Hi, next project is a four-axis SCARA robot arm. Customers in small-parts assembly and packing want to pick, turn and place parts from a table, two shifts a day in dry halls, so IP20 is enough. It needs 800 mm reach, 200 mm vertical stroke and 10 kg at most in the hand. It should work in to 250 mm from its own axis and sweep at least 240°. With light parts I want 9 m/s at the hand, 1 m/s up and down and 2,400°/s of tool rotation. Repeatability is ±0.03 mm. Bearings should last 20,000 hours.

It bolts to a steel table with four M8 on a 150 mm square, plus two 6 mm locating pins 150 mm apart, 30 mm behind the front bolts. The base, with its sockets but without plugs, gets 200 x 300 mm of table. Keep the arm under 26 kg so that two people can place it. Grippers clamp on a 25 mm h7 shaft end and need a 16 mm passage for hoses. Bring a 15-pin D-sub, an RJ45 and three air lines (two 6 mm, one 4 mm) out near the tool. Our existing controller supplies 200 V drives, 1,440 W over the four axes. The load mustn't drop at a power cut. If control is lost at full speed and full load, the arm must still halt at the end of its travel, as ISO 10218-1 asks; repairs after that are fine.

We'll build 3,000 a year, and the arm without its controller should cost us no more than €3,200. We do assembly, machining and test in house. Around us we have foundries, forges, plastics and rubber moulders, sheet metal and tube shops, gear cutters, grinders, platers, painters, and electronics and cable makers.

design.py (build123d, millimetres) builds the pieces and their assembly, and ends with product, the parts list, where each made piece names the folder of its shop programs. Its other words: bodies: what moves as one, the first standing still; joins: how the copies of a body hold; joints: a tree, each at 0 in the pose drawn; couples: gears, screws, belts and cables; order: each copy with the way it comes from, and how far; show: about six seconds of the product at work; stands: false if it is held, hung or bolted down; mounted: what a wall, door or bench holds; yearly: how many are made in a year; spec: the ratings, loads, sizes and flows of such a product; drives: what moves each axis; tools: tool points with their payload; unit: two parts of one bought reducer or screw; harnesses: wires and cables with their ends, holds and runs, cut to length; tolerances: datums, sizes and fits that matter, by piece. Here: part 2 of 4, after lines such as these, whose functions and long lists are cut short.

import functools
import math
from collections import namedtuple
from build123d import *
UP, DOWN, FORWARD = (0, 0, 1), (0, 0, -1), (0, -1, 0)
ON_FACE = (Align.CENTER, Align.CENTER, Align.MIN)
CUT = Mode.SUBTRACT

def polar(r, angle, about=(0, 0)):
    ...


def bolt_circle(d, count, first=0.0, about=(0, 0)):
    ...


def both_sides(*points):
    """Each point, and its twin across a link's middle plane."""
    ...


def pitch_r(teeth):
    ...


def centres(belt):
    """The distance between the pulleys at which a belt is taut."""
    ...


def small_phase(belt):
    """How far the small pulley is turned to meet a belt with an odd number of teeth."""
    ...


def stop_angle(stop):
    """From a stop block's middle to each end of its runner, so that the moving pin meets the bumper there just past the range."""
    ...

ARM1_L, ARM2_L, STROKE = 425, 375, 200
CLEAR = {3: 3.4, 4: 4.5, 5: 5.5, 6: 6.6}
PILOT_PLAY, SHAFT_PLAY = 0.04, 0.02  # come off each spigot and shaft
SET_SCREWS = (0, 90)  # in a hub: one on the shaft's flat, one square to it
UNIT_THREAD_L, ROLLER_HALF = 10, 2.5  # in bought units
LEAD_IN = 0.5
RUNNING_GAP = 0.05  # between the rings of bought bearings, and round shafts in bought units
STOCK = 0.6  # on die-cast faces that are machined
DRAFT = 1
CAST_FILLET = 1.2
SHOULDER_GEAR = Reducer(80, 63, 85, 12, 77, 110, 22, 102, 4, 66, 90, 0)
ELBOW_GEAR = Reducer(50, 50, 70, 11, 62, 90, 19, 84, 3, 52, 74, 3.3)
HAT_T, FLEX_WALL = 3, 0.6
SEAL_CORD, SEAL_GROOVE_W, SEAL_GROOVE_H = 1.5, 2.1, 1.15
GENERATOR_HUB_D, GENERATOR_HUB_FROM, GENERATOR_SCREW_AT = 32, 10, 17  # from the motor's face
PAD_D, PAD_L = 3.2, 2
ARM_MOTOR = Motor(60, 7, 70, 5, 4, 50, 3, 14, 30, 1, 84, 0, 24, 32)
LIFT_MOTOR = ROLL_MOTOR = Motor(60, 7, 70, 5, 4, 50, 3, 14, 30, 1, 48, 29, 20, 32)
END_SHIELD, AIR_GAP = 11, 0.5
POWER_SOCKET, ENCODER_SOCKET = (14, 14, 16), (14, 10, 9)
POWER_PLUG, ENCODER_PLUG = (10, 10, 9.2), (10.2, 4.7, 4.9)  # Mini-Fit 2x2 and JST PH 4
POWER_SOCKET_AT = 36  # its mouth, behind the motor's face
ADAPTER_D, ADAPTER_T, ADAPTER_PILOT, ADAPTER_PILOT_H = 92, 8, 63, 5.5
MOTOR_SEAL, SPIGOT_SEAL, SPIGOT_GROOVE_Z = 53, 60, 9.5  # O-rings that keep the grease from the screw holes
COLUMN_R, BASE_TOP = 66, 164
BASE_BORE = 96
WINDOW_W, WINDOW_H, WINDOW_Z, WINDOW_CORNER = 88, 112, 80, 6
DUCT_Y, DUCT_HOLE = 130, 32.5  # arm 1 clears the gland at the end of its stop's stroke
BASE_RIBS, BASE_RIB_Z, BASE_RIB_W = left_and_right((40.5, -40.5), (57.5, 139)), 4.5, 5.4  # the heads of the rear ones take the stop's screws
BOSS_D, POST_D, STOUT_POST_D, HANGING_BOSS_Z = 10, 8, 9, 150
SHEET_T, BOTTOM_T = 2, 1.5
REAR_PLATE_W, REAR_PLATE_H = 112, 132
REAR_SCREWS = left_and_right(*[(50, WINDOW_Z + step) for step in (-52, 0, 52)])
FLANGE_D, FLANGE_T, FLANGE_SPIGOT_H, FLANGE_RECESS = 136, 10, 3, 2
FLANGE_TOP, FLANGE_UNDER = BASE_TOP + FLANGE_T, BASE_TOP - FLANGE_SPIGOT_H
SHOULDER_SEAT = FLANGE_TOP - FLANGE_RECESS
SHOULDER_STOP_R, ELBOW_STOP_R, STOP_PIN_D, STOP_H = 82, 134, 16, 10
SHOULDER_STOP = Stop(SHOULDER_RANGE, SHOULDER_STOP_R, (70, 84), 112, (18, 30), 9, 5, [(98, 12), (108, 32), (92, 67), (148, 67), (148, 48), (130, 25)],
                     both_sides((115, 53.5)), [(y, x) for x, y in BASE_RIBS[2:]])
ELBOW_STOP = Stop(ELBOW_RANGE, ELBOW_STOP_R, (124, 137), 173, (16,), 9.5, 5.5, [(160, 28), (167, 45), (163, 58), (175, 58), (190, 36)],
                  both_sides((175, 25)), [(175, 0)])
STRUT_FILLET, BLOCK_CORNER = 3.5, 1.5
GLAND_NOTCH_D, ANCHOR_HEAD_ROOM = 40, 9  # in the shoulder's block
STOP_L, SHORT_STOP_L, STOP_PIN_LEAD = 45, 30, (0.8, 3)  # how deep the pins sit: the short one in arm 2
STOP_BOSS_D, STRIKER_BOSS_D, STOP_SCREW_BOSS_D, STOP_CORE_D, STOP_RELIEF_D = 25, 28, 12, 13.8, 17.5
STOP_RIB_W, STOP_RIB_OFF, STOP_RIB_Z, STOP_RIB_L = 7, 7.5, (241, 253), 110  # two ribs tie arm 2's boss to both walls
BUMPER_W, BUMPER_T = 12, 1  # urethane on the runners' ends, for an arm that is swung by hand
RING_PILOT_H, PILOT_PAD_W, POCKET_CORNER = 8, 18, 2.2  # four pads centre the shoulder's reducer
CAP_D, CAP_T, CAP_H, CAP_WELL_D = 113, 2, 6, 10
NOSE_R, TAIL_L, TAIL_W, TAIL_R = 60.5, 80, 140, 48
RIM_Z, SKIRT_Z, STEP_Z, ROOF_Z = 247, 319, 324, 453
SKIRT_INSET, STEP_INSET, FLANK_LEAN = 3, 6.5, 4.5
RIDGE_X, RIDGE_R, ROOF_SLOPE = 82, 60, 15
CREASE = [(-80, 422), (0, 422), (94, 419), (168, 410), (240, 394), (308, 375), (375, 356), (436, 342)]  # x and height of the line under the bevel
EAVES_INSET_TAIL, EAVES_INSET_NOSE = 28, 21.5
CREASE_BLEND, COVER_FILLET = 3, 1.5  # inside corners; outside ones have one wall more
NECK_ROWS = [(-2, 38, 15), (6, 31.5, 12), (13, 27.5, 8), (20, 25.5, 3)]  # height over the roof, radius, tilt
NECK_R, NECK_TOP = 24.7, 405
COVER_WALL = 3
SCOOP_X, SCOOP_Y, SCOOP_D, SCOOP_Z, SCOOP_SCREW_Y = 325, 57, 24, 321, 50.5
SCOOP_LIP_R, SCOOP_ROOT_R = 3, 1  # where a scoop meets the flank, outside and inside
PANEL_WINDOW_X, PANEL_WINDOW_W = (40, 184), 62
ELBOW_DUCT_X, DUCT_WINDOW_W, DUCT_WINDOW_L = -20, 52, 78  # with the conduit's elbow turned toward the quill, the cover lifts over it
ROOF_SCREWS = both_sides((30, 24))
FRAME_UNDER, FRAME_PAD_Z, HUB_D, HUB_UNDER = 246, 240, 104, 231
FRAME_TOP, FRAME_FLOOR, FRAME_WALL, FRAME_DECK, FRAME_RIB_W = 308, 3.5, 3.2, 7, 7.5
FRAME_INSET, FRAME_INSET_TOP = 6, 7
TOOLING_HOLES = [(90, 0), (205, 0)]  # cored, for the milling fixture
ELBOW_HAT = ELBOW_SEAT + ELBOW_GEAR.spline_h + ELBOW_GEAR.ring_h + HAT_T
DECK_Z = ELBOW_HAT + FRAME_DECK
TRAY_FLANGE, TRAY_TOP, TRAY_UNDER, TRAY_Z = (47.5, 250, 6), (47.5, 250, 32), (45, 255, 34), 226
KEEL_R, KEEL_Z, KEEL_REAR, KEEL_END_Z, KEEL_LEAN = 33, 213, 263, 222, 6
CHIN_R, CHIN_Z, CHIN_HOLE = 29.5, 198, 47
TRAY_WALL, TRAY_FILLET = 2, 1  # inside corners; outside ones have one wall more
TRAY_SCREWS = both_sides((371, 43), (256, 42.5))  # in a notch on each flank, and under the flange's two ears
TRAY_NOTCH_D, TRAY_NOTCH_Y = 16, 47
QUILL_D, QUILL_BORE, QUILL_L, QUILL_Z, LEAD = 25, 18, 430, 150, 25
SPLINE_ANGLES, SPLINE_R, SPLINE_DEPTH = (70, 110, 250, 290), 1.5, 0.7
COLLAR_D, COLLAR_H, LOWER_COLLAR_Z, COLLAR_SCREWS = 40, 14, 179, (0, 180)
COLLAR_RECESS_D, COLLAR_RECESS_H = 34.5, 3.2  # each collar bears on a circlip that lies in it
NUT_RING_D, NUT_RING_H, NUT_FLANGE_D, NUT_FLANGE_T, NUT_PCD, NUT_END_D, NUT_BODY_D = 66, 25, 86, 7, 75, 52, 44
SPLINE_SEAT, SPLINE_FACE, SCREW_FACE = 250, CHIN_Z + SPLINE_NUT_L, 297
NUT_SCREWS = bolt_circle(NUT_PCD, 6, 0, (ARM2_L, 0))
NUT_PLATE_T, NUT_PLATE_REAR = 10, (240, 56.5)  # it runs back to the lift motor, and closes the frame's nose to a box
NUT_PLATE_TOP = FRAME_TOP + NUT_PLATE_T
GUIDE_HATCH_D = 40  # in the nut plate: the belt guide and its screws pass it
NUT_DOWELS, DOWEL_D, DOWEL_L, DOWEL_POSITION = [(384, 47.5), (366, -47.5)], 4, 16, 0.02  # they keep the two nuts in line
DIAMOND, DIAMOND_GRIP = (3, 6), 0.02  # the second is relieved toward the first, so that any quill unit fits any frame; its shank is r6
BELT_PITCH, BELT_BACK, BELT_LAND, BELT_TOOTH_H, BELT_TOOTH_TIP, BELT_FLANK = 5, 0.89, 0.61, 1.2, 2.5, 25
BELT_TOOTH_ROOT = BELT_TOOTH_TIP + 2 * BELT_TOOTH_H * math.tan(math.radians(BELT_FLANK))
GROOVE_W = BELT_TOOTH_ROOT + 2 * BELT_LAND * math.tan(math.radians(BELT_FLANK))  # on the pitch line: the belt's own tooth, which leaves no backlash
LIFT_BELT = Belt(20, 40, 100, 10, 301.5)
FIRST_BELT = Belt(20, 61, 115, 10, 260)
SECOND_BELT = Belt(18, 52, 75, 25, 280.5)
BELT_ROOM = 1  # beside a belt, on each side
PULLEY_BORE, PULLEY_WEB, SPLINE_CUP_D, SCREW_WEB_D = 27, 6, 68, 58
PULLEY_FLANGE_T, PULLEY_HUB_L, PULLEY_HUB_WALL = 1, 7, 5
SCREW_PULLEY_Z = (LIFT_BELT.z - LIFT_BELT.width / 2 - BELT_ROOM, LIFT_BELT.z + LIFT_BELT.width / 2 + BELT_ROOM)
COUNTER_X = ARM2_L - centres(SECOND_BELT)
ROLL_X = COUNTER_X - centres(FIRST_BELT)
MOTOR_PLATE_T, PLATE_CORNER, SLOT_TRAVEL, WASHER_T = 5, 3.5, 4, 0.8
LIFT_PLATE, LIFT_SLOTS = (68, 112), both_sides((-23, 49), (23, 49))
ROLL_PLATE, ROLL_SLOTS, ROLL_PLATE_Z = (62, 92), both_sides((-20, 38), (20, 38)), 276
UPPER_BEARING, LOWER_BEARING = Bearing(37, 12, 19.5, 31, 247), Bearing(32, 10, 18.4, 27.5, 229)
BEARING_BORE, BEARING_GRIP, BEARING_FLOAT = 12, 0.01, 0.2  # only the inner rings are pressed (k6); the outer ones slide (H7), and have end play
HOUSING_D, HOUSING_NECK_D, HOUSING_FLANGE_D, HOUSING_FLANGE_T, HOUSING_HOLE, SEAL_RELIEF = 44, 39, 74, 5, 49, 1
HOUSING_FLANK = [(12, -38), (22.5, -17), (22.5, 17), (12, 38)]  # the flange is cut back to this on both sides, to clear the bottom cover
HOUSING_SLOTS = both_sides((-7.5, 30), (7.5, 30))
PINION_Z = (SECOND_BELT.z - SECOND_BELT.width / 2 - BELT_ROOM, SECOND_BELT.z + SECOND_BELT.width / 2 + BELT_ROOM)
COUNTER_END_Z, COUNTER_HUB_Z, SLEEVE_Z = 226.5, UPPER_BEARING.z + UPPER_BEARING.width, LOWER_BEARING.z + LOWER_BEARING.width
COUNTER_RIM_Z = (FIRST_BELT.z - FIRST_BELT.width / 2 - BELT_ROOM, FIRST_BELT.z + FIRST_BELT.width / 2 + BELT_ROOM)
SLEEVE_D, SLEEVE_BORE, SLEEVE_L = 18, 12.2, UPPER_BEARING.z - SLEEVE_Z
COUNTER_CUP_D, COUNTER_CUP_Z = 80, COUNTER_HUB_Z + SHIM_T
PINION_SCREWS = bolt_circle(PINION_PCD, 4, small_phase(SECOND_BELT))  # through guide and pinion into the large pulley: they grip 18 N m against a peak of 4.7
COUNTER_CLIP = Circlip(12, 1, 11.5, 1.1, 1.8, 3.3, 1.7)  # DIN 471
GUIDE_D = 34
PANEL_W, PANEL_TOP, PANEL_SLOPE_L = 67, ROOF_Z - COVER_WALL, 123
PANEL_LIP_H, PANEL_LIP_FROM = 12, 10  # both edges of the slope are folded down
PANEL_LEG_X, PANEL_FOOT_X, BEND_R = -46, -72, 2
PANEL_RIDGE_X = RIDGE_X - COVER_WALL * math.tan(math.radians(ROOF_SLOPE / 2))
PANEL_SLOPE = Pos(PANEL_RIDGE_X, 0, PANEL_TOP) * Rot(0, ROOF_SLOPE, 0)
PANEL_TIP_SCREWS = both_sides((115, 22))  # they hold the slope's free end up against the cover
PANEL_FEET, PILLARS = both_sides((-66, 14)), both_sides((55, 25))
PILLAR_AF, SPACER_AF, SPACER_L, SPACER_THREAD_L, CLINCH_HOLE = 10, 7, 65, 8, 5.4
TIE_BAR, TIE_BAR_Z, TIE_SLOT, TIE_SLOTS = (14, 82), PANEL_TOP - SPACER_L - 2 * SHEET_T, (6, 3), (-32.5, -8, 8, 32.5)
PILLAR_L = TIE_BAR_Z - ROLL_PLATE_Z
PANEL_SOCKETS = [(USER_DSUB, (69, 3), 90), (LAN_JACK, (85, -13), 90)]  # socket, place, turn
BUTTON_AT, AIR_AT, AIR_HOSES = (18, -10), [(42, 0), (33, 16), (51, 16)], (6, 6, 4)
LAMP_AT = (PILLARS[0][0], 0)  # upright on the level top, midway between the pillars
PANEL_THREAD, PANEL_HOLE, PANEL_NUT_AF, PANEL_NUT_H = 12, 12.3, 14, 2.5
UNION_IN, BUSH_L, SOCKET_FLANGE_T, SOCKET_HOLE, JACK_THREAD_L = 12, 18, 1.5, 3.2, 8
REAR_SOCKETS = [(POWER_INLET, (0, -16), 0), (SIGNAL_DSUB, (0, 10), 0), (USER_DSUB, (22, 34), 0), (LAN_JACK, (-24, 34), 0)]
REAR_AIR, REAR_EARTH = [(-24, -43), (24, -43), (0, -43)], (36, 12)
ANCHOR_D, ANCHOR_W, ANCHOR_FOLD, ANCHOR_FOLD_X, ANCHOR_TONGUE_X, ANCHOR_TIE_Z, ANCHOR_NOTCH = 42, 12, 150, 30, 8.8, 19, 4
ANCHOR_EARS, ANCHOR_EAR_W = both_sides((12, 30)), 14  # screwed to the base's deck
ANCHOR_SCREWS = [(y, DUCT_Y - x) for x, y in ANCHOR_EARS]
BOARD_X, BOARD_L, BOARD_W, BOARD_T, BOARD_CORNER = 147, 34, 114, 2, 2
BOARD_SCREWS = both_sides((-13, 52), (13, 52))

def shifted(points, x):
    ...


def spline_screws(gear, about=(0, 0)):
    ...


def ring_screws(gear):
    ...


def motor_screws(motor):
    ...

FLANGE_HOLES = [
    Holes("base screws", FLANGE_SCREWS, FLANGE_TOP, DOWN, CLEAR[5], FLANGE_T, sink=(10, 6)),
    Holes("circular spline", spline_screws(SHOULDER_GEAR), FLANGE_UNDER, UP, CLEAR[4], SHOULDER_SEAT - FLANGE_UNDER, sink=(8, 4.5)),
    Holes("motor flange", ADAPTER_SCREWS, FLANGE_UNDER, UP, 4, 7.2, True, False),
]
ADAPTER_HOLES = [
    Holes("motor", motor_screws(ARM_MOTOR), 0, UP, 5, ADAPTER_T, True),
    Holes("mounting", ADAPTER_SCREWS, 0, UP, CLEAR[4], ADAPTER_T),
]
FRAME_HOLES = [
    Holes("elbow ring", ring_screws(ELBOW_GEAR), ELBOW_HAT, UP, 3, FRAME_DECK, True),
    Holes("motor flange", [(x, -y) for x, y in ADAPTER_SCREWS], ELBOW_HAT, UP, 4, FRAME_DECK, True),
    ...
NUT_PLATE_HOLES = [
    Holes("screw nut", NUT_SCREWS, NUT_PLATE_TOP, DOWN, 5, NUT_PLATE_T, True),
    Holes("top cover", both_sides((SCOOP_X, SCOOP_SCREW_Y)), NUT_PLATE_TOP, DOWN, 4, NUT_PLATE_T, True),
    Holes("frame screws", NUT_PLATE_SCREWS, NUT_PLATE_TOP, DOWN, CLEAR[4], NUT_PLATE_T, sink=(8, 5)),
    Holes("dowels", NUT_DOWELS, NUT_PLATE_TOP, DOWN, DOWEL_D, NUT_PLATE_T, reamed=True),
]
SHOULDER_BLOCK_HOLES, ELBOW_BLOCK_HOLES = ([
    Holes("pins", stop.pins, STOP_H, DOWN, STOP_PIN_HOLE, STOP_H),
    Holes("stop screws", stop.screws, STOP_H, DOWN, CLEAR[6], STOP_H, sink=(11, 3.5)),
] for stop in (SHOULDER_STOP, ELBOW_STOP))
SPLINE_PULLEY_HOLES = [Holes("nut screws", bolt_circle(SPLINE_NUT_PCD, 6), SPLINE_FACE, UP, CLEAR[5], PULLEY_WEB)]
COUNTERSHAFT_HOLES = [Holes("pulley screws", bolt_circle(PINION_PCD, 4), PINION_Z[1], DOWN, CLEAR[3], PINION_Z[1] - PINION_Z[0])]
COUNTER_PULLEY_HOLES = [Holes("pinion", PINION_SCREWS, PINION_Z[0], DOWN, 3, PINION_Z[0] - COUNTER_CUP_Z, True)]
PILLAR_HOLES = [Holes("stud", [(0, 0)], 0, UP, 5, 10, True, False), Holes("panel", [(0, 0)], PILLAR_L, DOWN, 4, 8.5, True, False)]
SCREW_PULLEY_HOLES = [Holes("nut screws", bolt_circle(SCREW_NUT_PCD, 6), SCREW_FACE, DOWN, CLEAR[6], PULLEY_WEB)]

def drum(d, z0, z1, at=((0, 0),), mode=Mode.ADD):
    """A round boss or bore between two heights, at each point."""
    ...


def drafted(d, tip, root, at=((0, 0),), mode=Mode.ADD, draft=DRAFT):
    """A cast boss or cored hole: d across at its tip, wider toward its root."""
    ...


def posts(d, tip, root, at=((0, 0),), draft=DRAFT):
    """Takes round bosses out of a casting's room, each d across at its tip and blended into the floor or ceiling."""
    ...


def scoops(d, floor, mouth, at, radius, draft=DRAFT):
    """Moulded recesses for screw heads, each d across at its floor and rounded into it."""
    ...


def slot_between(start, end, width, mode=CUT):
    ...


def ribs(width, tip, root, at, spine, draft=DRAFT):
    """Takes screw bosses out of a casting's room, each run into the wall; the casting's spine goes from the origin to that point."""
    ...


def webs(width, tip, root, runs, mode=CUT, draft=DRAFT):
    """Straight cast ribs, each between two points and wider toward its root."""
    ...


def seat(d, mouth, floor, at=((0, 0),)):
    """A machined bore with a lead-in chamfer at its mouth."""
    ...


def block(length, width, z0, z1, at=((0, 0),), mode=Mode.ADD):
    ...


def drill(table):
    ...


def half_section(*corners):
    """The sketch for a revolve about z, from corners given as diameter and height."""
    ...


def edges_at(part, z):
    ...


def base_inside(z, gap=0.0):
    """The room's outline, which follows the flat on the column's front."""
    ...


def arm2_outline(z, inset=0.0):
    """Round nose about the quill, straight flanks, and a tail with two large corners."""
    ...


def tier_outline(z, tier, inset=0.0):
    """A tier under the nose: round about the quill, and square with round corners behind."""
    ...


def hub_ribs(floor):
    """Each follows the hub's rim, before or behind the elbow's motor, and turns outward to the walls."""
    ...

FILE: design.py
@functools.cache
def frame_casting():
    floor, low_floor, quill = FRAME_UNDER + FRAME_FLOOR, FRAME_PAD_Z + FRAME_FLOOR, [(ARM2_L, 0)]
    holes = {h.name: h for h in FRAME_HOLES}
    stop_ribs = [both_sides((ELBOW_STOP_R + side * STOP_RIB_OFF, STOP_RIB_L / 2)) for side in (1, -1)]
    with BuildPart() as room:
        loft([arm2_outline(floor, FRAME_INSET_TOP + FRAME_WALL + 1), arm2_outline(FRAME_TOP + STOCK, FRAME_INSET_TOP + FRAME_WALL)], ruled=True)
        fillet(edges_at(room, floor), CAST_FILLET)
        loft([tier_outline(low_floor, TRAY_FLANGE, 3), tier_outline(floor, TRAY_FLANGE, 0.5)], ruled=True)
        fillet(edges_at(room, low_floor), CAST_FILLET)
        # Bosses
        posts(HUB_D - 3, DECK_Z + STOCK, floor, draft=3 * DRAFT)
        add(hub_ribs(floor), mode=CUT)
        posts(NUT_PCD + 1, SPLINE_SEAT + STOCK, low_floor, quill, 3 * DRAFT)
        drafted(STOUT_POST_D, SPLINE_SEAT + STOCK, low_floor, NUT_SCREWS, CUT, 2 * DRAFT)
        ribs(FRAME_RIB_W, FRAME_TOP + STOCK, low_floor, holes["plates, panel and earth"].at + holes["board"].at, (ARM2_L, 0))
        ribs(POST_D, FRAME_TOP + STOCK, low_floor, NUT_DOWELS, (ARM2_L, 0))
        posts(POST_D, ROLL_PLATE_Z + STOCK, floor, holes["roll motor plate"].at)
        posts(STOUT_POST_D, ROLL_PLATE_Z + STOCK, floor, PILLARS)
        drafted(POST_D, SPLINE_SEAT, low_floor, holes["countershaft housing"].at, CUT, 3 * DRAFT)
        drafted(POST_D, floor - 0.5, low_floor, TRAY_SCREWS, CUT, 3 * DRAFT)
        posts(STOP_BOSS_D, holes["elbow stop"].face + holes["elbow stop"].depth, floor, holes["elbow stop"].at, 2 * DRAFT)
        webs(STOP_RIB_W, STOP_RIB_Z[1], floor, stop_ribs, CUT, 3 * DRAFT)
    with BuildPart() as casting:
        loft([arm2_outline(FRAME_UNDER, FRAME_INSET), arm2_outline(FRAME_TOP + STOCK, FRAME_INSET_TOP)], ruled=True)
        loft([tier_outline(FRAME_PAD_Z - STOCK, TRAY_FLANGE), tier_outline(FRAME_UNDER, TRAY_FLANGE, -6)], ruled=True)
        drafted(HUB_D - 1, HUB_UNDER, FRAME_UNDER, draft=2 * DRAFT)
        drafted(STOP_BOSS_D, holes["elbow stop"].face, FRAME_UNDER, holes["elbow stop"].at, draft=3 * DRAFT)
        webs(STOP_RIB_W, STOP_RIB_Z[0], FRAME_UNDER, stop_ribs, Mode.ADD, 3 * DRAFT)
        add(room.part, mode=CUT)
        # Cored bores
        drafted(ELBOW_GEAR.ring_d + 2, ELBOW_HAT - RING_PILOT_H, HUB_UNDER, mode=CUT, draft=2 * DRAFT)
        drafted(ELBOW_GEAR.ring_d - 3 * STOCK, ELBOW_HAT - STOCK, ELBOW_HAT - RING_PILOT_H, mode=CUT, draft=3 * DRAFT)
        add(frame_cores(), mode=CUT)
    return casting.part


@functools.cache
def frame_cores():
    """The openings through the frame's floor, as cast."""
    stop = FRAME_HOLES[2]
    with BuildPart() as cores:
        drafted(ADAPTER_PILOT - 3 * STOCK, ELBOW_HAT - STOCK, DECK_Z + STOCK, draft=2 * DRAFT)
        drafted(NUT_RING_D - 3 * STOCK, FRAME_PAD_Z - STOCK, SPLINE_SEAT + STOCK, [(ARM2_L, 0)], draft=2 * DRAFT)
        drafted(HOUSING_HOLE, FRAME_PAD_Z - STOCK, FRAME_PAD_Z + FRAME_FLOOR, [(COUNTER_X, 0)], draft=3 * DRAFT)
        drafted(STOP_CORE_D, stop.face, stop.face + stop.depth, stop.at, draft=1.5 * DRAFT)
        drafted(CLEAR[6], FRAME_UNDER, FRAME_UNDER + FRAME_FLOOR, TOOLING_HOLES, draft=3 * DRAFT)
    return cores.part


def make_arm_2_frame():
    with BuildPart() as frame:
        add(frame_casting())
        split(bisect_by=Plane.XY.offset(FRAME_TOP), keep=Keep.BOTTOM)
        extrude(tier_outline(FRAME_PAD_Z, TRAY_FLANGE, -3), amount=STOCK, dir=DOWN, mode=CUT)
        drum(ADAPTER_D + 1, DECK_Z, DECK_Z + STOCK, mode=CUT)
        drum(NUT_FLANGE_D + 1, SPLINE_SEAT, FRAME_TOP, [(ARM2_L, 0)], CUT)
        drum(BOSS_D + 2, ROLL_PLATE_Z, ROLL_PLATE_Z + STOCK, shifted(ROLL_SLOTS, ROLL_X) + PILLARS, CUT)
        seat(ELBOW_GEAR.ring_d, ELBOW_HAT - RING_PILOT_H, ELBOW_HAT)
        seat(ADAPTER_PILOT, DECK_Z, ELBOW_HAT)
        drum(NUT_RING_D, FRAME_PAD_Z, SPLINE_SEAT, [(ARM2_L, 0)], CUT)
        drill(FRAME_HOLES)
    return frame.part


def roof_z(x):
    return ROOF_Z - max(x - RIDGE_X, 0) * math.tan(math.radians(ROOF_SLOPE))


def cover_rings(wall):
    """Closed curves round the cover, from its rim up: skirt, step, crease, and the bevel run out above the roof."""
    stations = 72
    rim, crease = arm2_outline(0).wire(), Edge.make_spline([Vector(*p) for p in CREASE], parameters=[x for x, _ in CREASE])
    crease = [crease @ (k / 400) for k in range(401)]
    tail = rim.param_at_point((-TAIL_L, 0, 0))
    columns = []
    for k in range(stations):
        point, along = rim @ ((tail + k / stations) % 1), rim % ((tail + k / stations) % 1)
        inward = Vector(-along.Y, along.X)
        inward *= math.copysign(1, inward.dot(Vector(ARM2_L / 2, 0) - point))
        a, b = next((a, b) for a, b in zip(crease, crease[1:]) if b.X >= point.X)
        crease_z = a.Y + (b.Y - a.Y) * (point.X - a.X) / (b.X - a.X)
        crease_in = STEP_INSET + (crease_z - STEP_Z) * math.tan(math.radians(FLANK_LEAN))
        eaves_in = EAVES_INSET_TAIL + (EAVES_INSET_NOSE - EAVES_INSET_TAIL) * (point.X + TAIL_L) / (TAIL_L + ARM2_L)
        past_ridge = (point + inward * eaves_in).X - RIDGE_X
        eaves_z = roof_z(RIDGE_X + (past_ridge + math.hypot(past_ridge, RIDGE_R / 2)) / 2)
        step, knee, eaves = Vector(STEP_INSET, STEP_Z), Vector(crease_in, crease_z), Vector(eaves_in, eaves_z)
        below, above = (knee + (end - knee).normalized() * CREASE_BLEND for end in (step, eaves))
        over = eaves + (eaves - knee) / 3
        profile = [Vector(SKIRT_INSET, SKIRT_Z), step, *([knee] if wall else [below, (below + 2 * knee + above) / 4, above]), over, Vector(over.X, ROOF_Z + 30)]
        profile = [Vector(wall, RIM_Z), *[p + Vector(wall, -wall / 3) for p in profile]]
        columns.append([point + inward * p.X + Vector(0, 0, p.Y) for p in profile])
    seams = (-7, 7, 31, 41, 65)  # each curve in four lengths: tail, flank, nose, flank
    slope = lambda ring, k: (8 * (ring[k + 1] - ring[k - 1]) - (ring[k + 2] - ring[k - 2])) / 12
    length = lambda ring, a, b: Edge.make_spline([ring[k] for k in range(a, b + 1)], [slope(ring, a), slope(ring, b)], parameters=list(range(b - a + 1)), scale=False)
    return [[length(ring, a, b) for a, b in zip(seams, seams[1:])] for ring in zip(*columns)]


@functools.cache
def cover_body(wall=0.0):
    """The top cover as a full solid; with a wall, the room inside it."""
    with BuildPart() as body:
        rings = cover_rings(wall)
        panels = [Face.make_surface_from_curves(*curves) for band in zip(rings, rings[1:]) for curves in zip(*band)]
        add(Solid(Shell([Face(Wire(rings[0])), *panels, Face(Wire(rings[-1]))])))
        with BuildSketch(Plane.XZ) as side:
            ridge_x, front = RIDGE_X - wall * math.tan(math.radians(ROOF_SLOPE / 2)), ARM2_L + 2 * NOSE_R
            Polygon((-2 * TAIL_L, 0), (front, 0), (front, roof_z(front + RIDGE_X - ridge_x) - wall), (ridge_x, ROOF_Z - wall), (-2 * TAIL_L, ROOF_Z - wall), align=None)
            fillet(side.vertices().sort_by_distance((ridge_x, ROOF_Z))[0], BEND_R + SHEET_T if wall else RIDGE_R)  # inside, it lies on the user panel's bend
        extrude(amount=TAIL_W, both=True, mode=Mode.INTERSECT)
        fillet(body.edges().filter_by(lambda e: e.geom_type != GeomType.LINE and (e @ 0.5).Z > roof_z((e @ 0.5).X) - wall - 1), COVER_FILLET + COVER_WALL - wall)
        # The neck flares out into the roof
        rows = [(roof_z(ARM2_L) + rise - wall / 2 * tilt / ROOF_SLOPE, r - wall, tilt) for rise, r, tilt in NECK_ROWS] + [(NECK_TOP, NECK_R - wall, 0)]
        for z, r, tilt in rows:
            with BuildSketch(Plane(Location((ARM2_L, 0, z), (0, tilt, 0)))):
                Circle(r)
        loft()
        fillet(body.edges(Select.NEW).sort_by(SortBy.LENGTH)[-1], COVER_FILLET + wall)
        scoops(SCOOP_D + 2 * wall, SCOOP_Z - wall, ROOF_Z, both_sides((SCOOP_X, SCOOP_Y)), COVER_FILLET + wall)
        fillet(body.edges(Select.NEW).filter_by_position(Axis.Z, STEP_Z, ROOF_Z), SCOOP_ROOT_R if wall else SCOOP_LIP_R)
    return body.part


@functools.cache
def cover_openings():
    with BuildPart() as openings:
        with BuildSketch(Plane.XY.offset(roof_z(PANEL_WINDOW_X[1]) - 2 * COVER_WALL)):
            with Locations((sum(PANEL_WINDOW_X) / 2, 0)):
                RectangleRounded(PANEL_WINDOW_X[1] - PANEL_WINDOW_X[0], PANEL_WINDOW_W, WINDOW_CORNER)
        extrude(amount=ROOF_Z - roof_z(PANEL_WINDOW_X[1]) + 3 * COVER_WALL, taper=-DRAFT)
        with BuildSketch(Plane.XY.offset(PANEL_TOP - 1)):
            slot_between((ELBOW_DUCT_X, 0), (ELBOW_DUCT_X + DUCT_WINDOW_L - DUCT_WINDOW_W, 0), DUCT_WINDOW_W, Mode.ADD)
        extrude(amount=COVER_WALL + 2, taper=-3 * DRAFT)
        drum(CLEAR[5], PANEL_TOP - 1, ROOF_Z + 1, ROOF_SCREWS)
        with Locations(*[(PANEL_SLOPE * Pos(*at, COVER_WALL / 2)).position for at in PANEL_TIP_SCREWS]):
            Cylinder(CLEAR[5] / 2, 2 * COVER_WALL)
        drum(CLEAR[4], NUT_PLATE_TOP - 1, SCOOP_Z + 1, both_sides((SCOOP_X, SCOOP_SCREW_Y)))
    return openings.part


def make_top_cover():
    with BuildPart() as cover:
        add(cover_body())
        add(cover_body(COVER_WALL), mode=CUT)
        add(cover_openings(), mode=CUT)
    return cover.part


def keel_body(wall):
    """It sweeps up toward its rear, and reaches into the tray."""
    keel, behind, front = (KEEL_R, KEEL_REAR, KEEL_R / 2 + 2), KEEL_REAR - TRAY_WALL, ARM2_L + NOSE_R
    with BuildPart() as body:
        loft([tier_outline(z, keel, wall + (TRAY_Z - z) * math.tan(math.radians(KEEL_LEAN))) for z in (KEEL_Z - 1, TRAY_Z + 2 * TRAY_WALL)], ruled=True)
        with BuildSketch(Plane.XZ):
            with BuildLine():
                sweep_up = TangentArc((ARM2_L, KEEL_Z + wall), (behind, KEEL_END_Z + wall), tangent=(-1, 0))
                Polyline(sweep_up @ 1, (behind, FRAME_PAD_Z), (front, FRAME_PAD_Z), (front, KEEL_Z + wall), sweep_up @ 0)
            make_face()
        extrude(amount=NOSE_R, both=True, mode=Mode.INTERSECT)
        fillet(body.edges().filter_by(lambda e: max((e @ t).Z for t in (0, 1)) < TRAY_Z + wall and abs((e @ 0.5).X - ARM2_L) > 1), TRAY_FILLET + TRAY_WALL - wall)
    return body.part


@functools.cache
def tray_body(wall=0.0):
    """The bottom cover as a full solid; with a wall, the room inside it."""
    floor, eaves, notches = TRAY_Z + wall, FRAME_PAD_Z - TRAY_WALL, both_sides((TRAY_SCREWS[0][0], TRAY_NOTCH_Y))
    edge, root = TRAY_FILLET + TRAY_WALL - wall, TRAY_FILLET + wall
    with BuildPart() as body:
        loft([tier_outline(floor, TRAY_UNDER, wall), tier_outline(eaves, TRAY_TOP, wall)], ruled=True)
        fillet(edges_at(body, floor), edge)
        add(keel_body(wall))
        fillet(body.edges(Select.NEW), root)
        drafted(2 * (CHIN_R - wall) - 1, CHIN_Z + wall, floor, [(ARM2_L, 0)])
        fillet(body.edges(Select.NEW), root)
        fillet(edges_at(body, CHIN_Z + wall), edge)
        extrude(tier_outline(FRAME_PAD_Z, TRAY_TOP if wall else TRAY_FLANGE, wall), amount=TRAY_WALL, dir=DOWN)
        scoops(TRAY_NOTCH_D + 2 * wall, eaves + wall, TRAY_Z - 1, notches, root, 2 * DRAFT)
    return body.part


@functools.cache
def tray_openings():
    with BuildPart() as openings:
        drafted(CHIN_HOLE, CHIN_Z, CHIN_Z + TRAY_WALL, [(ARM2_L, 0)], draft=3 * DRAFT)
        drum(CLEAR[3] + 0.2, FRAME_PAD_Z - TRAY_WALL, FRAME_PAD_Z, TRAY_SCREWS)
    return openings.part


def make_bottom_cover():
    with BuildPart() as cover:
        add(tray_body())
        add(tray_body(TRAY_WALL), mode=CUT)
        add(tray_openings(), mode=CUT)
    return cover.part


def make_arm_cap():
    """Closes a bolt recess of arm 1, flush with it"""
    with BuildPart() as cap:
        revolve(half_section((CLEAR[4], 0), (CAP_WELL_D + 3, 0), (CAP_WELL_D + 3.5, CAP_H - CAP_T), (CAP_D - 3.6, CAP_H - CAP_T), (CAP_D - 3.2, 1), (CAP_D, 1),
                             (CAP_D - 0.3, CAP_H), (CAP_WELL_D + 0.4, CAP_H), (CAP_WELL_D, CAP_T), (CLEAR[4], CAP_T)))
        fillet(edges_at(cap, CAP_H - CAP_T), CAP_T / 4)
    return cap.part


# ---------------------------------------------------------------- flanges, plates and panels


def make_shoulder_flange():
    spigot, seat_d, lead = BASE_BORE - PILOT_PLAY, SHOULDER_GEAR.spline_d, 2 * LEAD_IN
    with BuildPart() as flange:
        revolve(half_section((ADAPTER_PILOT + lead, FLANGE_UNDER), (spigot - lead, FLANGE_UNDER), (spigot, FLANGE_UNDER + LEAD_IN), (spigot, BASE_TOP),
                             (FLANGE_D, BASE_TOP), (FLANGE_D, FLANGE_TOP - LEAD_IN), (FLANGE_D - lead, FLANGE_TOP), (seat_d + lead, FLANGE_TOP),
                             (seat_d, FLANGE_TOP - LEAD_IN), (seat_d, SHOULDER_SEAT), (ADAPTER_PILOT, SHOULDER_SEAT), (ADAPTER_PILOT, FLANGE_UNDER + LEAD_IN)))
        drill(FLANGE_HOLES)
    return flange.part


def make_motor_flange():
    """The motor seats on z = 0"""
    spigot, top, lead = ADAPTER_PILOT - PILOT_PLAY, ADAPTER_T + ADAPTER_PILOT_H, 2 * LEAD_IN
    root, land = ADAPTER_PILOT - 2 * SEAL_GROOVE_H, SPIGOT_GROOVE_Z + SEAL_GROOVE_W
    with BuildPart() as flange:
        revolve(half_section((ARM_MOTOR.pilot + lead, 0), (ADAPTER_D, 0), (ADAPTER_D, ADAPTER_T), (spigot, ADAPTER_T),
                             (spigot, SPIGOT_GROOVE_Z), (root, SPIGOT_GROOVE_Z), (root, land), (spigot, land),
                             (spigot, top - LEAD_IN), (spigot - lead, top), (ARM_MOTOR.pilot, top), (ARM_MOTOR.pilot, LEAD_IN)))
        seal_groove(MOTOR_SEAL, 0, SEAL_GROOVE_H)
        drill(ADAPTER_HOLES)
    return flange.part


def make_bottom_plate():
    with BuildPart() as plate:
        extrude(base_inside(0, 0.6), amount=BOTTOM_T, dir=UP)
        drum(CLEAR[3], 0, BOTTOM_T, BASE_RIBS, CUT)
    return plate.part

def socket_screws(socket, at, turn=0):
    return bolt_circle(socket.pitch, 2, turn, at)


def socket_openings(sockets, rounds):
    """Cut-outs and screw holes for flanged sockets, and holes for threaded bushes."""
    with BuildSketch() as openings:
        for socket, at, turn in sockets:
            with Locations(at):
                RectangleRounded(socket.body_l + 1, socket.body_w + 1, 1, rotation=turn)
            with Locations(*socket_screws(socket, at, turn)):
                Circle(SOCKET_HOLE / 2)
        with Locations(*rounds):
            Circle(PANEL_HOLE / 2)
    return openings.sketch


def make_connector_plate():
    with BuildPart() as plate:
        with BuildSketch():
            RectangleRounded(REAR_PLATE_W, REAR_PLATE_H, WINDOW_CORNER)
            add(socket_openings(REAR_SOCKETS, REAR_AIR), mode=CUT)
        extrude(amount=SHEET_T)
        drum(CLEAR[4], 0, SHEET_T, [(x, z - WINDOW_Z) for x, z in REAR_SCREWS] + [REAR_EARTH], CUT)
    return plate.part


def make_user_panel():
    """One strip: foot, leg, the level top that carries the conduit, and the slope with the user's ports, which two lips make a channel."""
    with BuildPart() as panel:
        with BuildSketch(Plane.XZ):
            with BuildLine():
                ends = []
                for t in (0, SHEET_T):
                    tip = (PANEL_SLOPE * Pos(PANEL_SLOPE_L, 0, -t)).position
                    corners = [(PANEL_FOOT_X, FRAME_TOP + SHEET_T - t), (PANEL_LEG_X + t, FRAME_TOP + SHEET_T - t), (PANEL_LEG_X + t, PANEL_TOP - t),
                               (PANEL_RIDGE_X - t * math.tan(math.radians(ROOF_SLOPE / 2)), PANEL_TOP - t), (tip.X, tip.Z)]
                    FilletPolyline(*corners, radius=[BEND_R + t, BEND_R + SHEET_T - t, BEND_R + SHEET_T - t])
                    ends.append((corners[0], corners[-1]))
                for upper, lower in zip(*ends):
                    Line(upper, lower)
            make_face()
        extrude(amount=PANEL_W / 2, both=True)
        with BuildSketch(Plane(PANEL_SLOPE * Plane.YZ.offset(PANEL_LIP_FROM).location)):
            with Locations((0, -PANEL_LIP_H)):
                for t, mode in ((SHEET_T, Mode.ADD), (0, CUT)):
                    RectangleRounded(PANEL_W + 2 * (BEND_R + t), 2 * (PANEL_LIP_H - SHEET_T + t), BEND_R + t, mode=mode)
                Rectangle(2 * PANEL_W, PANEL_LIP_H, align=(Align.CENTER, Align.MAX), mode=CUT)
        extrude(amount=PANEL_SLOPE_L - PANEL_LIP_FROM)
        with Locations(*[PANEL_SLOPE * Pos(*at) for at in PANEL_TIP_SCREWS]):
            Hole(CLINCH_HOLE / 2, SHEET_T)
        extrude(PANEL_SLOPE * socket_openings(PANEL_SOCKETS, AIR_AT + [BUTTON_AT]), amount=-SHEET_T, mode=CUT)
        for d, at in ((DUCT_HOLE, [(ELBOW_DUCT_X, 0)]), (PANEL_HOLE, [LAMP_AT]), (CLINCH_HOLE, ROOF_SCREWS), (CLEAR[4], PILLARS)):
            drum(d, PANEL_TOP - SHEET_T, PANEL_TOP, at, CUT)
        drum(CLEAR[5], FRAME_TOP, FRAME_TOP + SHEET_T, PANEL_FEET, CUT)
    return panel.part


def make_panel_pillar():
    with BuildPart() as pillar:
        with BuildSketch():
            RegularPolygon(PILLAR_AF / 2, 6, major_radius=False)
        extrude(amount=PILLAR_L)
        drill(PILLAR_HOLES)
    return pillar.part


def make_tie_bar():
    """Lies across the pillars; the whole bundle is tied to its middle before any wire branches off."""
    with BuildPart() as bar:
        with BuildSketch():
            RectangleRounded(*TIE_BAR, PLATE_CORNER)
            with Locations(*[(0, y) for y in TIE_SLOTS]):
                SlotOverall(*TIE_SLOT, mode=CUT)
        extrude(amount=SHEET_T)
        drum(CLEAR[4], 0, SHEET_T, [(0, y) for _, y in PILLARS], CUT)
    return bar.part


def anchor_line():
    """The middle of the anchor's strip: out past the lock nut, folded back over it, and on along the bundle."""
    middle, knee = BOTTOM_T / 2, (ANCHOR_FOLD_X - ANCHOR_TONGUE_X) * math.tan(math.radians(180 - ANCHOR_FOLD))
    with BuildLine(Plane.XZ) as line:
        FilletPolyline((DUCT_HOLE / 2 + 1, middle), (ANCHOR_FOLD_X, middle), (ANCHOR_TONGUE_X, middle + knee), (ANCHOR_TONGUE_X, ANCHOR_TIE_Z + ANCHOR_NOTCH), radius=BOTTOM_T + middle)
    return line.wire()


def anchor_plate():
    """The anchor's flat part: a ring round the swivel's thread, and two ears with clinch nuts."""
    with BuildSketch() as plate:
        Circle(ANCHOR_D / 2)
        for ear in ANCHOR_EARS:
            slot_between((0, 0), ear, ANCHOR_EAR_W, Mode.ADD)
        Circle(DUCT_HOLE / 2, mode=CUT)
        with Locations(*ANCHOR_EARS):
            Circle(CLINCH_HOLE / 2, mode=CUT)
    return plate.sketch


def make_harness_anchor():
    """Screwed under the base's deck by its two ears; the harness is tied to its tongue, so that no pull reaches the plugs."""
    with BuildPart() as anchor:
        line = anchor_line()
        with BuildSketch(Plane(line @ 0, x_dir=(0, 1, 0), z_dir=line % 0)):
            Rectangle(ANCHOR_W, BOTTOM_T)
        sweep(path=line)
        extrude(anchor_plate(), amount=BOTTOM_T)
        with Locations(*[Pos(0, side * ANCHOR_W / 2) for side in (1, -1)]):
            cross_holes(ANCHOR_NOTCH, ANCHOR_TIE_Z, [0])
    return anchor.part


def make_nut_plate():
    with BuildPart() as plate:
        with BuildSketch(Plane.XY.offset(FRAME_TOP)):
            r = NOSE_R - FRAME_INSET_TOP
            with BuildLine():
                ThreePointArc((ARM2_L, -r), (ARM2_L + r, 0), (ARM2_L, r))
                FilletPolyline((ARM2_L, r), *both_sides(NUT_PLATE_REAR), (ARM2_L, -r), radius=PLATE_CORNER)
            make_face()
        extrude(amount=NUT_PLATE_T, dir=UP)
        seat(NUT_RING_D, NUT_PLATE_TOP, FRAME_TOP, [(ARM2_L, 0)])
        drum(GUIDE_HATCH_D, FRAME_TOP, NUT_PLATE_TOP, [(COUNTER_X, 0)], CUT)
        drill(NUT_PLATE_HOLES)
    return plate.part


def stop_outline(stop):
    """A curved runner, joined to the block's back by radial struts; these are waisted, so that they yield along their length."""
    (inner, outer), end = stop.runner, stop_angle(stop)
    waist_r, half = (outer + stop.root_r) / 2, (stop.root_r - outer) / 2
    reach = half + STRUT_FILLET
    flare = (stop.waist + (stop.strut_w - stop.waist) * reach / half) / 2
    strut = both_sides((-reach, flare), (0, stop.waist / 2), (reach, flare))
    back, inside, outside = both_sides(*stop.back), both_sides(polar(inner, end)), both_sides(polar(outer, end))
    with BuildSketch() as outline:
        with BuildLine():
            ThreePointArc(inside[0], (inner, 0), inside[1])
            Line(inside[1], outside[1])
            ThreePointArc(outside[1], (outer, 0), outside[0])
            Line(outside[0], inside[0])
        make_face()
        with Locations(*[Rot(0, 0, side * angle) * Pos(waist_r, 0) for angle in stop.struts for side in (1, -1)]):
            Polygon(*strut[1::2], *strut[-2::-2], align=None)
        Polygon(*back[1::2], *back[-2::-2], align=None)
        corner = lambda v, points: any(math.dist((v.X, v.Y), point) < 0.01 for point in points)
        fillet(outline.vertices().filter_by(lambda v: not corner(v, back + inside + outside)), STRUT_FILLET)
        fillet(outline.vertices().filter_by(lambda v: corner(v, back)), BLOCK_CORNER)
    return outline.sketch


def make_shoulder_stop_block():
    with BuildPart() as stop:
        extrude(stop_outline(SHOULDER_STOP), amount=STOP_H, dir=UP)
        drum(GLAND_NOTCH_D, 0, STOP_H, [(DUCT_Y, 0)], CUT)
        drum(ANCHOR_HEAD_ROOM, 0, STOP_H, [(y, x) for x, y in ANCHOR_SCREWS], CUT)
        drill(SHOULDER_BLOCK_HOLES)
    return stop.part


def make_elbow_stop_block():
    with BuildPart() as stop:
        extrude(stop_outline(ELBOW_STOP), amount=STOP_H, dir=UP)
        drill(ELBOW_BLOCK_HOLES)
    return stop.part


def slots(at, z0, z1):
    """Slots for M4 screws, along which a belt is tensioned."""
    with BuildSketch(Plane.XY.offset(z0)) as sketch:
        with Locations(*at):
            SlotCenterToCenter(SLOT_TRAVEL, CLEAR[4])
    extrude(sketch.sketch, amount=z1 - z0, mode=CUT)


def motor_plate(size, slots_at, motor):
    with BuildPart() as plate:
        with BuildSketch():
            RectangleRounded(*size, PLATE_CORNER)
            Circle(motor.pilot / 2 + 0.15, mode=CUT)
        extrude(amount=MOTOR_PLATE_T)
        slots(slots_at, 0, MOTOR_PLATE_T)
        drum(motor.screw, 0, MOTOR_PLATE_T, motor_screws(motor), CUT)
    return plate.part


def make_lift_motor_plate():
    return motor_plate(LIFT_PLATE, LIFT_SLOTS, LIFT_MOTOR)


def make_roll_motor_plate():
    return motor_plate(ROLL_PLATE, ROLL_SLOTS, ROLL_MOTOR)


def make_gyro_board():
    with BuildPart() as board:
        with BuildSketch():
            RectangleRounded(BOARD_L, BOARD_W, BOARD_CORNER)
        extrude(amount=BOARD_T)
        drum(3.2, 0, BOARD_T, BOARD_SCREWS, CUT)
    return board.part


# ---------------------------------------------------------------- belt drives


def toothed(teeth, z0, z1, first=0):
    """An AT5 pulley's rim with grooves for no backlash, the first at that angle."""
    r, flank = pitch_r(teeth), math.radians(BELT_FLANK)
    tip, root = r - BELT_LAND, r - BELT_LAND - BELT_TOOTH_H
    involute = lambda angle: math.tan(angle) - angle

    def half(at):
        """Half the groove's angle at a radius, as a belt tooth's flank or corner sweeps it out."""
        by_flank = GROOVE_W / (2 * r) - involute(flank) + involute(math.acos(min(r * math.cos(flank) / at, 1)))
        by_corner = BELT_TOOTH_TIP / (2 * r) + math.acos(root / at) - math.sqrt(at ** 2 - root ** 2) / r
        return math.degrees(by_flank if at > math.hypot(root, (r - root) / math.tan(flank)) else by_corner)

    with BuildSketch() as gap:
        with BuildLine():
            left, right = ([polar(at, side * half(at)) for at in (root, root + BELT_TOOTH_H / 3, tip + 0.1)] for side in (1, -1))
            ThreePointArc(*left)
            ThreePointArc(*right)
            ThreePointArc(left[0], (root, 0), right[0])
            Polyline(left[2], (r, 0), right[2])
        make_face()
    with BuildSketch(Plane.XY.offset(z0)) as rim:
        Circle(tip)
        with PolarLocations(0, teeth, first):
            add(gap.sketch, mode=CUT)
    extrude(rim.sketch, amount=z1 - z0, dir=UP)


def make_spline_pulley():
    with BuildPart() as pulley:
        toothed(SECOND_BELT.large, *PINION_Z)
        seat(NUT_END_D, PINION_Z[0], SPLINE_FACE)
        drum(SPLINE_CUP_D, SPLINE_FACE + PULLEY_WEB, PINION_Z[1], mode=CUT)
        drum(PULLEY_BORE, *PINION_Z, mode=CUT)
        drill(SPLINE_PULLEY_HOLES)
    return pulley.part


def make_screw_pulley():
    with BuildPart() as pulley:
        toothed(LIFT_BELT.large, *SCREW_PULLEY_Z)
        drum(SCREW_WEB_D, SCREW_FACE - PULLEY_WEB, SCREW_PULLEY_Z[0])
        seat(NUT_END_D, SCREW_PULLEY_Z[1], SCREW_FACE)
        drum(PULLEY_BORE, SCREW_FACE - PULLEY_WEB, SCREW_FACE, mode=CUT)
        drill(SCREW_PULLEY_HOLES)
    return pulley.part


def make_counter_pulley():
    with BuildPart() as pulley:
        toothed(FIRST_BELT.large, *COUNTER_RIM_Z)
        drum(COUNTER_CUP_D, COUNTER_RIM_Z[0], COUNTER_CUP_Z, mode=CUT)
        drum(GUIDE_D, COUNTER_RIM_Z[1], PINION_Z[0])
        seat(BEARING_BORE, PINION_Z[0], COUNTER_CUP_Z)
        drill(COUNTER_PULLEY_HOLES)
    return pulley.part


def make_countershaft():
    journal, neck, groove = BEARING_BORE + BEARING_GRIP, COUNTER_CLIP.groove_d, LOWER_BEARING.z - COUNTER_CLIP.groove_w
    with BuildPart() as shaft:
        revolve(half_section((0, COUNTER_END_Z), (journal - 2 * LEAD_IN, COUNTER_END_Z), (journal, COUNTER_END_Z + LEAD_IN), (journal, groove), (neck, groove),
                             (neck, LOWER_BEARING.z), (journal, LOWER_BEARING.z), (journal, PINION_Z[0]), (0, PINION_Z[0])))
        toothed(SECOND_BELT.small, *PINION_Z)
        drill(COUNTERSHAFT_HOLES)
    return shaft.part


def make_countershaft_housing():
    under = FRAME_PAD_Z - HOUSING_FLANGE_T
    with BuildPart() as housing:
        with BuildSketch(Plane.XY.offset(under)):
            Circle(HOUSING_FLANGE_D / 2)
            Polygon(*[(side * x, side * y) for side in (1, -1) for x, y in HOUSING_FLANK], align=None, mode=Mode.INTERSECT)
        extrude(amount=HOUSING_FLANGE_T)
        drum(HOUSING_D, FRAME_PAD_Z, COUNTER_HUB_Z)
        drum(HOUSING_NECK_D, LOWER_BEARING.z, under)
        drum(LOWER_BEARING.shoulder_d, LOWER_BEARING.z, COUNTER_HUB_Z, mode=CUT)
        drum(UPPER_BEARING.shoulder_d, UPPER_BEARING.z - SEAL_RELIEF, COUNTER_HUB_Z, mode=CUT)
        seat(LOWER_BEARING.d, LOWER_BEARING.z, SLEEVE_Z + BEARING_FLOAT)
        seat(UPPER_BEARING.d, COUNTER_HUB_Z, UPPER_BEARING.z)
        slots(HOUSING_SLOTS, under, FRAME_PAD_Z)
    return housing.part


def ring(outside, bore, height):
    with BuildPart() as part:
        drum(outside, 0, height)
        drum(bore, 0, height, mode=CUT)
    return part.part


def make_bearing_spacer():
    """Stands between the inner rings, so that the lower one is pressed home without a load on the balls."""
    return ring(SLEEVE_D, SLEEVE_BORE, SLEEVE_L)


def make_belt_guide():
    with BuildPart() as guide:
        drum(GUIDE_D, 0, BOTTOM_T)
        drum(CLEAR[3], 0, BOTTOM_T, PINION_SCREWS, CUT)
    return guide.part


def radially(z, angle, r=0.0):
    """A place at that radius, with its z pointing outward."""
    return Rot(0, 0, angle) * Pos(r, 0, z) * Rot(0, 90, 0)


def cross_holes(d, z, angles):
    with Locations(*[radially(z, angle) for angle in angles]):
        Cylinder(d / 2, COLLAR_D, align=ON_FACE, mode=CUT)


def make_stop_collar():
    bore, lead, floor = QUILL_D, 2 * LEAD_IN, COLLAR_H - COLLAR_RECESS_H
    with BuildPart() as collar:
        revolve(half_section((bore + lead, 0), (COLLAR_D - lead, 0), (COLLAR_D, LEAD_IN), (COLLAR_D, COLLAR_H - LEAD_IN), (COLLAR_D - lead, COLLAR_H),
                             (COLLAR_RECESS_D, COLLAR_H), (COLLAR_RECESS_D, floor), (bore, floor), (bore, LEAD_IN)))
        cross_holes(5, COLLAR_H / 2, COLLAR_SCREWS)
    return collar.part


# ---------------------------------------------------------------- bought drive parts


def make_belt(belt):
    """Round the small pulley at the origin, and the large one along x."""
    small, large, span = pitch_r(belt.small), pitch_r(belt.large), centres(belt)
    wrap = math.pi / 2 + math.asin((large - small) / span)
    run = span * math.sin(wrap)

    def point(s, out):
        """s along the pitch line from the far end of the large pulley."""
        if s < large * wrap:
            return polar(large + out, math.degrees(s / large), (span, 0))
        if s < large * wrap + run:
            return polar(s - large * wrap, math.degrees(wrap) + 90, polar(large + out, math.degrees(wrap), (span, 0)))
        return polar(small + out, math.degrees(wrap + (s - large * wrap - run) / small))

    tooth = [(-BELT_TOOTH_ROOT, 0), (-BELT_TOOTH_TIP, BELT_TOOTH_H), (BELT_TOOTH_TIP, BELT_TOOTH_H), (BELT_TOOTH_ROOT, 0)]
    half = [point(k * BELT_PITCH + w / 2, -BELT_LAND - h) for k in range(belt.teeth // 2 + 1) for w, h in tooth][2:2 + 2 * belt.teeth]
    near, far = (both_sides(polar(r + BELT_BACK, math.degrees(wrap), (x, 0))) for r, x in ((small, 0), (large, span)))
    with BuildPart() as loop:
        with BuildLine() as back:
            Line(near[0], far[0])
            ThreePointArc(far[0], (span + large + BELT_BACK, 0), far[1])
            Line(far[1], near[1])
            ThreePointArc(near[1], (-small - BELT_BACK, 0), near[0])
        extrude(Face(back.wire(), [Wire.make_polygon(half + [(x, -y) for x, y in reversed(half)])]), amount=belt.width, dir=UP)
    return loop.part


def pulley_hub(motor_z, belt, side):
    """A motor pulley's hub, measured from the motor's face: beyond the teeth (1) or before them (-1)."""
    start = motor_z - belt.z + side * (belt.width / 2 + BELT_ROOM + PULLEY_FLANGE_T)
    return start, start + side * PULLEY_HUB_L


def make_motor_pulley(motor, motor_z, belt, side):
    middle, half, hub = motor_z - belt.z, belt.width / 2 + BELT_ROOM, pulley_hub(motor_z, belt, side)
    with BuildPart() as pulley:
        toothed(belt.small, middle - half, middle + half, 90 + small_phase(belt))
        for way in (1, -1):
            drum(round(2 * pitch_r(belt.small)) + 4, middle + way * half, middle + way * (half + PULLEY_FLANGE_T))
        drum(motor.shaft + 2 * PULLEY_HUB_WALL, *hub)
        drum(motor.shaft, 0, 2 * motor.shaft_l, mode=CUT)
        cross_holes(4, sum(hub) / 2, SET_SCREWS)
    return pulley.part


def make_bearing_inner_ring(bearing):
    return ring(bearing.inner_d, BEARING_BORE, bearing.width)


def make_bearing_outer_ring(bearing):
    with BuildPart() as outer:
        add(ring(bearing.d, bearing.inner_d + 2 * RUNNING_GAP, bearing.width))
        for face, seal in ((0, 0.3), (bearing.width, bearing.width - 0.3)):
            drum(bearing.shoulder_d, face, seal, mode=CUT)
    return outer.part


def make_circlip(size):
    r, lug = size.groove_d / 2, size.lug
    spread = math.degrees(math.asin(1.05 * lug / (r + lug / 2)))
    with BuildPart() as clip:
        with BuildSketch():
            Circle(r + size.width)
            with Locations(*both_sides(polar(r + lug / 2, 180 - spread))):
                Circle(lug / 2 + 0.1)
                Circle(size.eye / 2, mode=CUT)
            Circle(r, mode=CUT)
            with Locations((-r, 0)):
                Rectangle(2 * lug, lug, mode=CUT)
        extrude(amount=size.thickness)
    return clip.part


def motor_case(motor, z0, z1):
    """A length of a servo motor's square case, fluted at the corners for its screws."""
    with BuildSketch(Plane.XY.offset(z0)) as section:
        Rectangle(motor.frame, motor.frame)
        with Locations(*bolt_circle(motor.pcd + 7 * math.sqrt(2), 4, 45)):
            RectangleRounded(2 * motor.screw + 7, 2 * motor.screw + 7, motor.screw, mode=CUT)
    extrude(section.sketch, amount=z1 - z0)


def make_motor_stator(motor):
    """The face that seats lies on z = 0, and the shaft points up."""
    out = motor.frame / 2 + POWER_SOCKET[0] / 2
    with BuildPart() as stator:
        with BuildSketch() as flange:
            Rectangle(motor.frame, motor.frame)
            chamfer(flange.vertices(), motor.frame / 20 - 1)
        extrude(amount=-motor.flange_t)
        motor_case(motor, -motor.stator_l, -motor.flange_t)
        drum(motor.pilot - PILOT_PLAY, 0, motor.pilot_h)
        drum(CLEAR[motor.screw], -motor.flange_t, 0, motor_screws(motor), CUT)
        drum(motor.rotor_d + 2 * AIR_GAP, END_SHIELD - motor.stator_l, -END_SHIELD, mode=CUT)
        drum(motor.shaft + RUNNING_GAP, -motor.stator_l, motor.pilot_h, mode=CUT)
        block(*POWER_SOCKET[:2], -POWER_SOCKET_AT, POWER_SOCKET[2] - POWER_SOCKET_AT, [(out, 0)])
        block(*POWER_PLUG[:2], -POWER_SOCKET_AT, POWER_PLUG[2] - POWER_SOCKET_AT, [(out, 0)], CUT)
    return stator.part


def make_motor_rotor(motor):
    with BuildPart() as rotor:
        drum(motor.shaft - SHAFT_PLAY, -motor.stator_l - motor.brake_l - motor.encoder_l / 2, motor.shaft_l)
        chamfer(edges_at(rotor, motor.shaft_l), LEAD_IN)
        drum(motor.rotor_d, END_SHIELD + RUNNING_GAP - motor.stator_l, -END_SHIELD - RUNNING_GAP)
        block(2 * motor.flat, motor.shaft, motor.pilot_h + 2, motor.shaft_l, [(motor.shaft / 2, 0)], CUT)
    return rotor.part


def make_motor_brake(motor):
    with BuildPart() as brake:
        motor_case(motor, -motor.stator_l - motor.brake_l, -motor.stator_l)
        drum(motor.shaft + 2 * AIR_GAP, -motor.stator_l - motor.brake_l, -motor.stator_l, mode=CUT)
    return brake.part


def encoder_mouth(motor):
    return 0, -motor.frame / 2 - 3, -motor.stator_l - motor.brake_l - motor.encoder_l / 2


def make_motor_encoder(motor):
    top = -motor.stator_l - motor.brake_l
    with BuildPart() as encoder:
        drum(motor.frame * 0.85, top - motor.encoder_l, top)
        fillet(edges_at(encoder, top - motor.encoder_l), 3)
        drum(motor.shaft + 2 * AIR_GAP, top - motor.encoder_l / 2 - 1, top, mode=CUT)
        with Locations(encoder_mouth(motor)):
            Box(*ENCODER_SOCKET, align=(Align.CENTER, Align.MIN, Align.CENTER))
            Box(*ENCODER_PLUG, align=(Align.CENTER, Align.MIN, Align.CENTER), mode=CUT)
    return encoder.part


def seal_groove(bore, face, floor):
    add(Pos(0, 0, min(face, floor)) * ring(bore + 2 * SEAL_GROOVE_W, bore, SEAL_GROOVE_H), mode=CUT)


def make_circular_spline(gear):
    """Each part of a reducer is drawn with the circular spline's seat on z = 0."""
    with BuildPart() as spline:
        add(ring(gear.spline_d - PILOT_PLAY, gear.teeth_d + 2 * RUNNING_GAP, gear.spline_h))
        seal_groove(gear.spline_seal, 0, SEAL_GROOVE_H)
        drum(CLEAR[gear.screw], 0, gear.spline_h, spline_screws(gear), CUT)
    return spline.part


def roller_track(gear, gap):
    """The line between a crossed roller bearing's rings; the rollers go with the inner one."""
    d, middle = gear.spline_d + 2 * gap, gear.spline_h + gear.ring_h / 2
    return [(d, gear.spline_h), (d, middle - ROLLER_HALF), (d + 2 * ROLLER_HALF, middle), (d, middle + ROLLER_HALF)]


def make_reducer_inner_ring(gear):
    top = gear.spline_h + gear.ring_h - 1
    with BuildPart() as inner:
        revolve(half_section(*roller_track(gear, 0), (gear.spline_d, top), (gear.teeth_d + 3, top), (gear.teeth_d + 3, gear.spline_h)))
        drum(gear.screw, gear.spline_h, gear.spline_h + UNIT_THREAD_L, spline_screws(gear), CUT)
    return inner.part


def make_reducer_outer_ring(gear):
    top, d = gear.spline_h + gear.ring_h, gear.ring_d - PILOT_PLAY
    with BuildPart() as outer:
        revolve(half_section(*roller_track(gear, RUNNING_GAP), (gear.spline_d + 2 * RUNNING_GAP, top), (d, top), (d, gear.spline_h)))
        if gear.head_sink:
            drum(CLEAR[gear.screw], gear.spline_h, top, ring_screws(gear), CUT)
            drum(2 * gear.screw + 0.5, gear.spline_h, gear.spline_h + gear.head_sink, ring_screws(gear), CUT)
        else:
            drum(gear.screw, top - UNIT_THREAD_L, top, ring_screws(gear), CUT)
    return outer.part


def make_flexspline(gear):
    brim, d, flange = gear.spline_h + gear.ring_h, gear.ring_d - PILOT_PLAY, gear.hat_seal - 3
    with BuildPart() as hat:
        revolve(half_section((gear.teeth_d, 1), (gear.teeth_d, brim), (d, brim), (d, brim + HAT_T), (flange, brim + HAT_T), (flange, brim + FLEX_WALL),
                             (gear.teeth_d - 2 * FLEX_WALL, brim + FLEX_WALL), (gear.teeth_d - 2 * FLEX_WALL, 1)))
        seal_groove(gear.hat_seal, brim + HAT_T, brim + HAT_T - SEAL_GROOVE_H)
        drum(CLEAR[gear.screw], brim, brim + HAT_T, ring_screws(gear), CUT)
    return hat.part


def make_wave_generator(gear, middle, set_screw):
    """Drawn from the motor's face, with the middle of its cam bearing so far out."""
    half = gear.spline_h / 2 - 1.5
    with BuildPart() as generator:
        drum(gear.teeth_d - 2 * (FLEX_WALL + RUNNING_GAP), middle - half, middle + half)
        drum(GENERATOR_HUB_D, GENERATOR_HUB_FROM, middle)
        drum(ARM_MOTOR.shaft, 0, middle + half, mode=CUT)
        cross_holes(set_screw, GENERATOR_SCREW_AT, SET_SCREWS)
    return generator.part


def make_brass_pad():
    with BuildPart() as pad:
        drum(PAD_D, 0, PAD_L)
    return pad.part


def make_dowel_pin():
    with BuildPart() as pin:
        drum(DOWEL_D, 0, DOWEL_L)
        chamfer(edges_at(pin, 0) + edges_at(pin, DOWEL_L), DOWEL_D / 10)
    return pin.part


def make_stop_pin(depth):
    """It stands on the casting's face at z = 0, with its tapered end inside."""
    relief, lead = STOP_PIN_LEAD
    with BuildPart() as pin:
        revolve(half_section((0, -depth), (STOP_PIN_D - 2 * relief, -depth), (STOP_PIN_D, lead - depth), (STOP_PIN_D, STOP_H), (0, STOP_H)))
        fillet(edges_at(pin, STOP_H), relief)
    return pin.part


def make_stop_bumper():
    with BuildPart() as bumper:
        block(BUMPER_W, BUMPER_T, 0, STOP_H)
    return bumper.part


def make_diamond_pin():
    """Its upper half bears only across x."""
    with BuildPart() as pin:
        add(make_dowel_pin())
        drum(DOWEL_D + DIAMOND_GRIP, 2 * LEAD_IN, DOWEL_L / 2)
        with BuildSketch(Plane.XY.offset(DOWEL_L / 2)):
            Circle(DOWEL_D)
            Polygon((DIAMOND[0] / 2, 0), (0, DIAMOND[1] / 2), (-DIAMOND[0] / 2, 0), (0, -DIAMOND[1] / 2), mode=CUT)
        extrude(amount=DOWEL_L / 2, mode=CUT)
    return pin.part


def make_o_ring(bore):
    with BuildPart() as seal:
        Torus((bore + SEAL_CORD) / 2, SEAL_CORD / 2)
    return seal.part


def spline_tracks():
    return [polar(QUILL_D / 2 + SPLINE_R - SPLINE_DEPTH, angle) for angle in SPLINE_ANGLES]
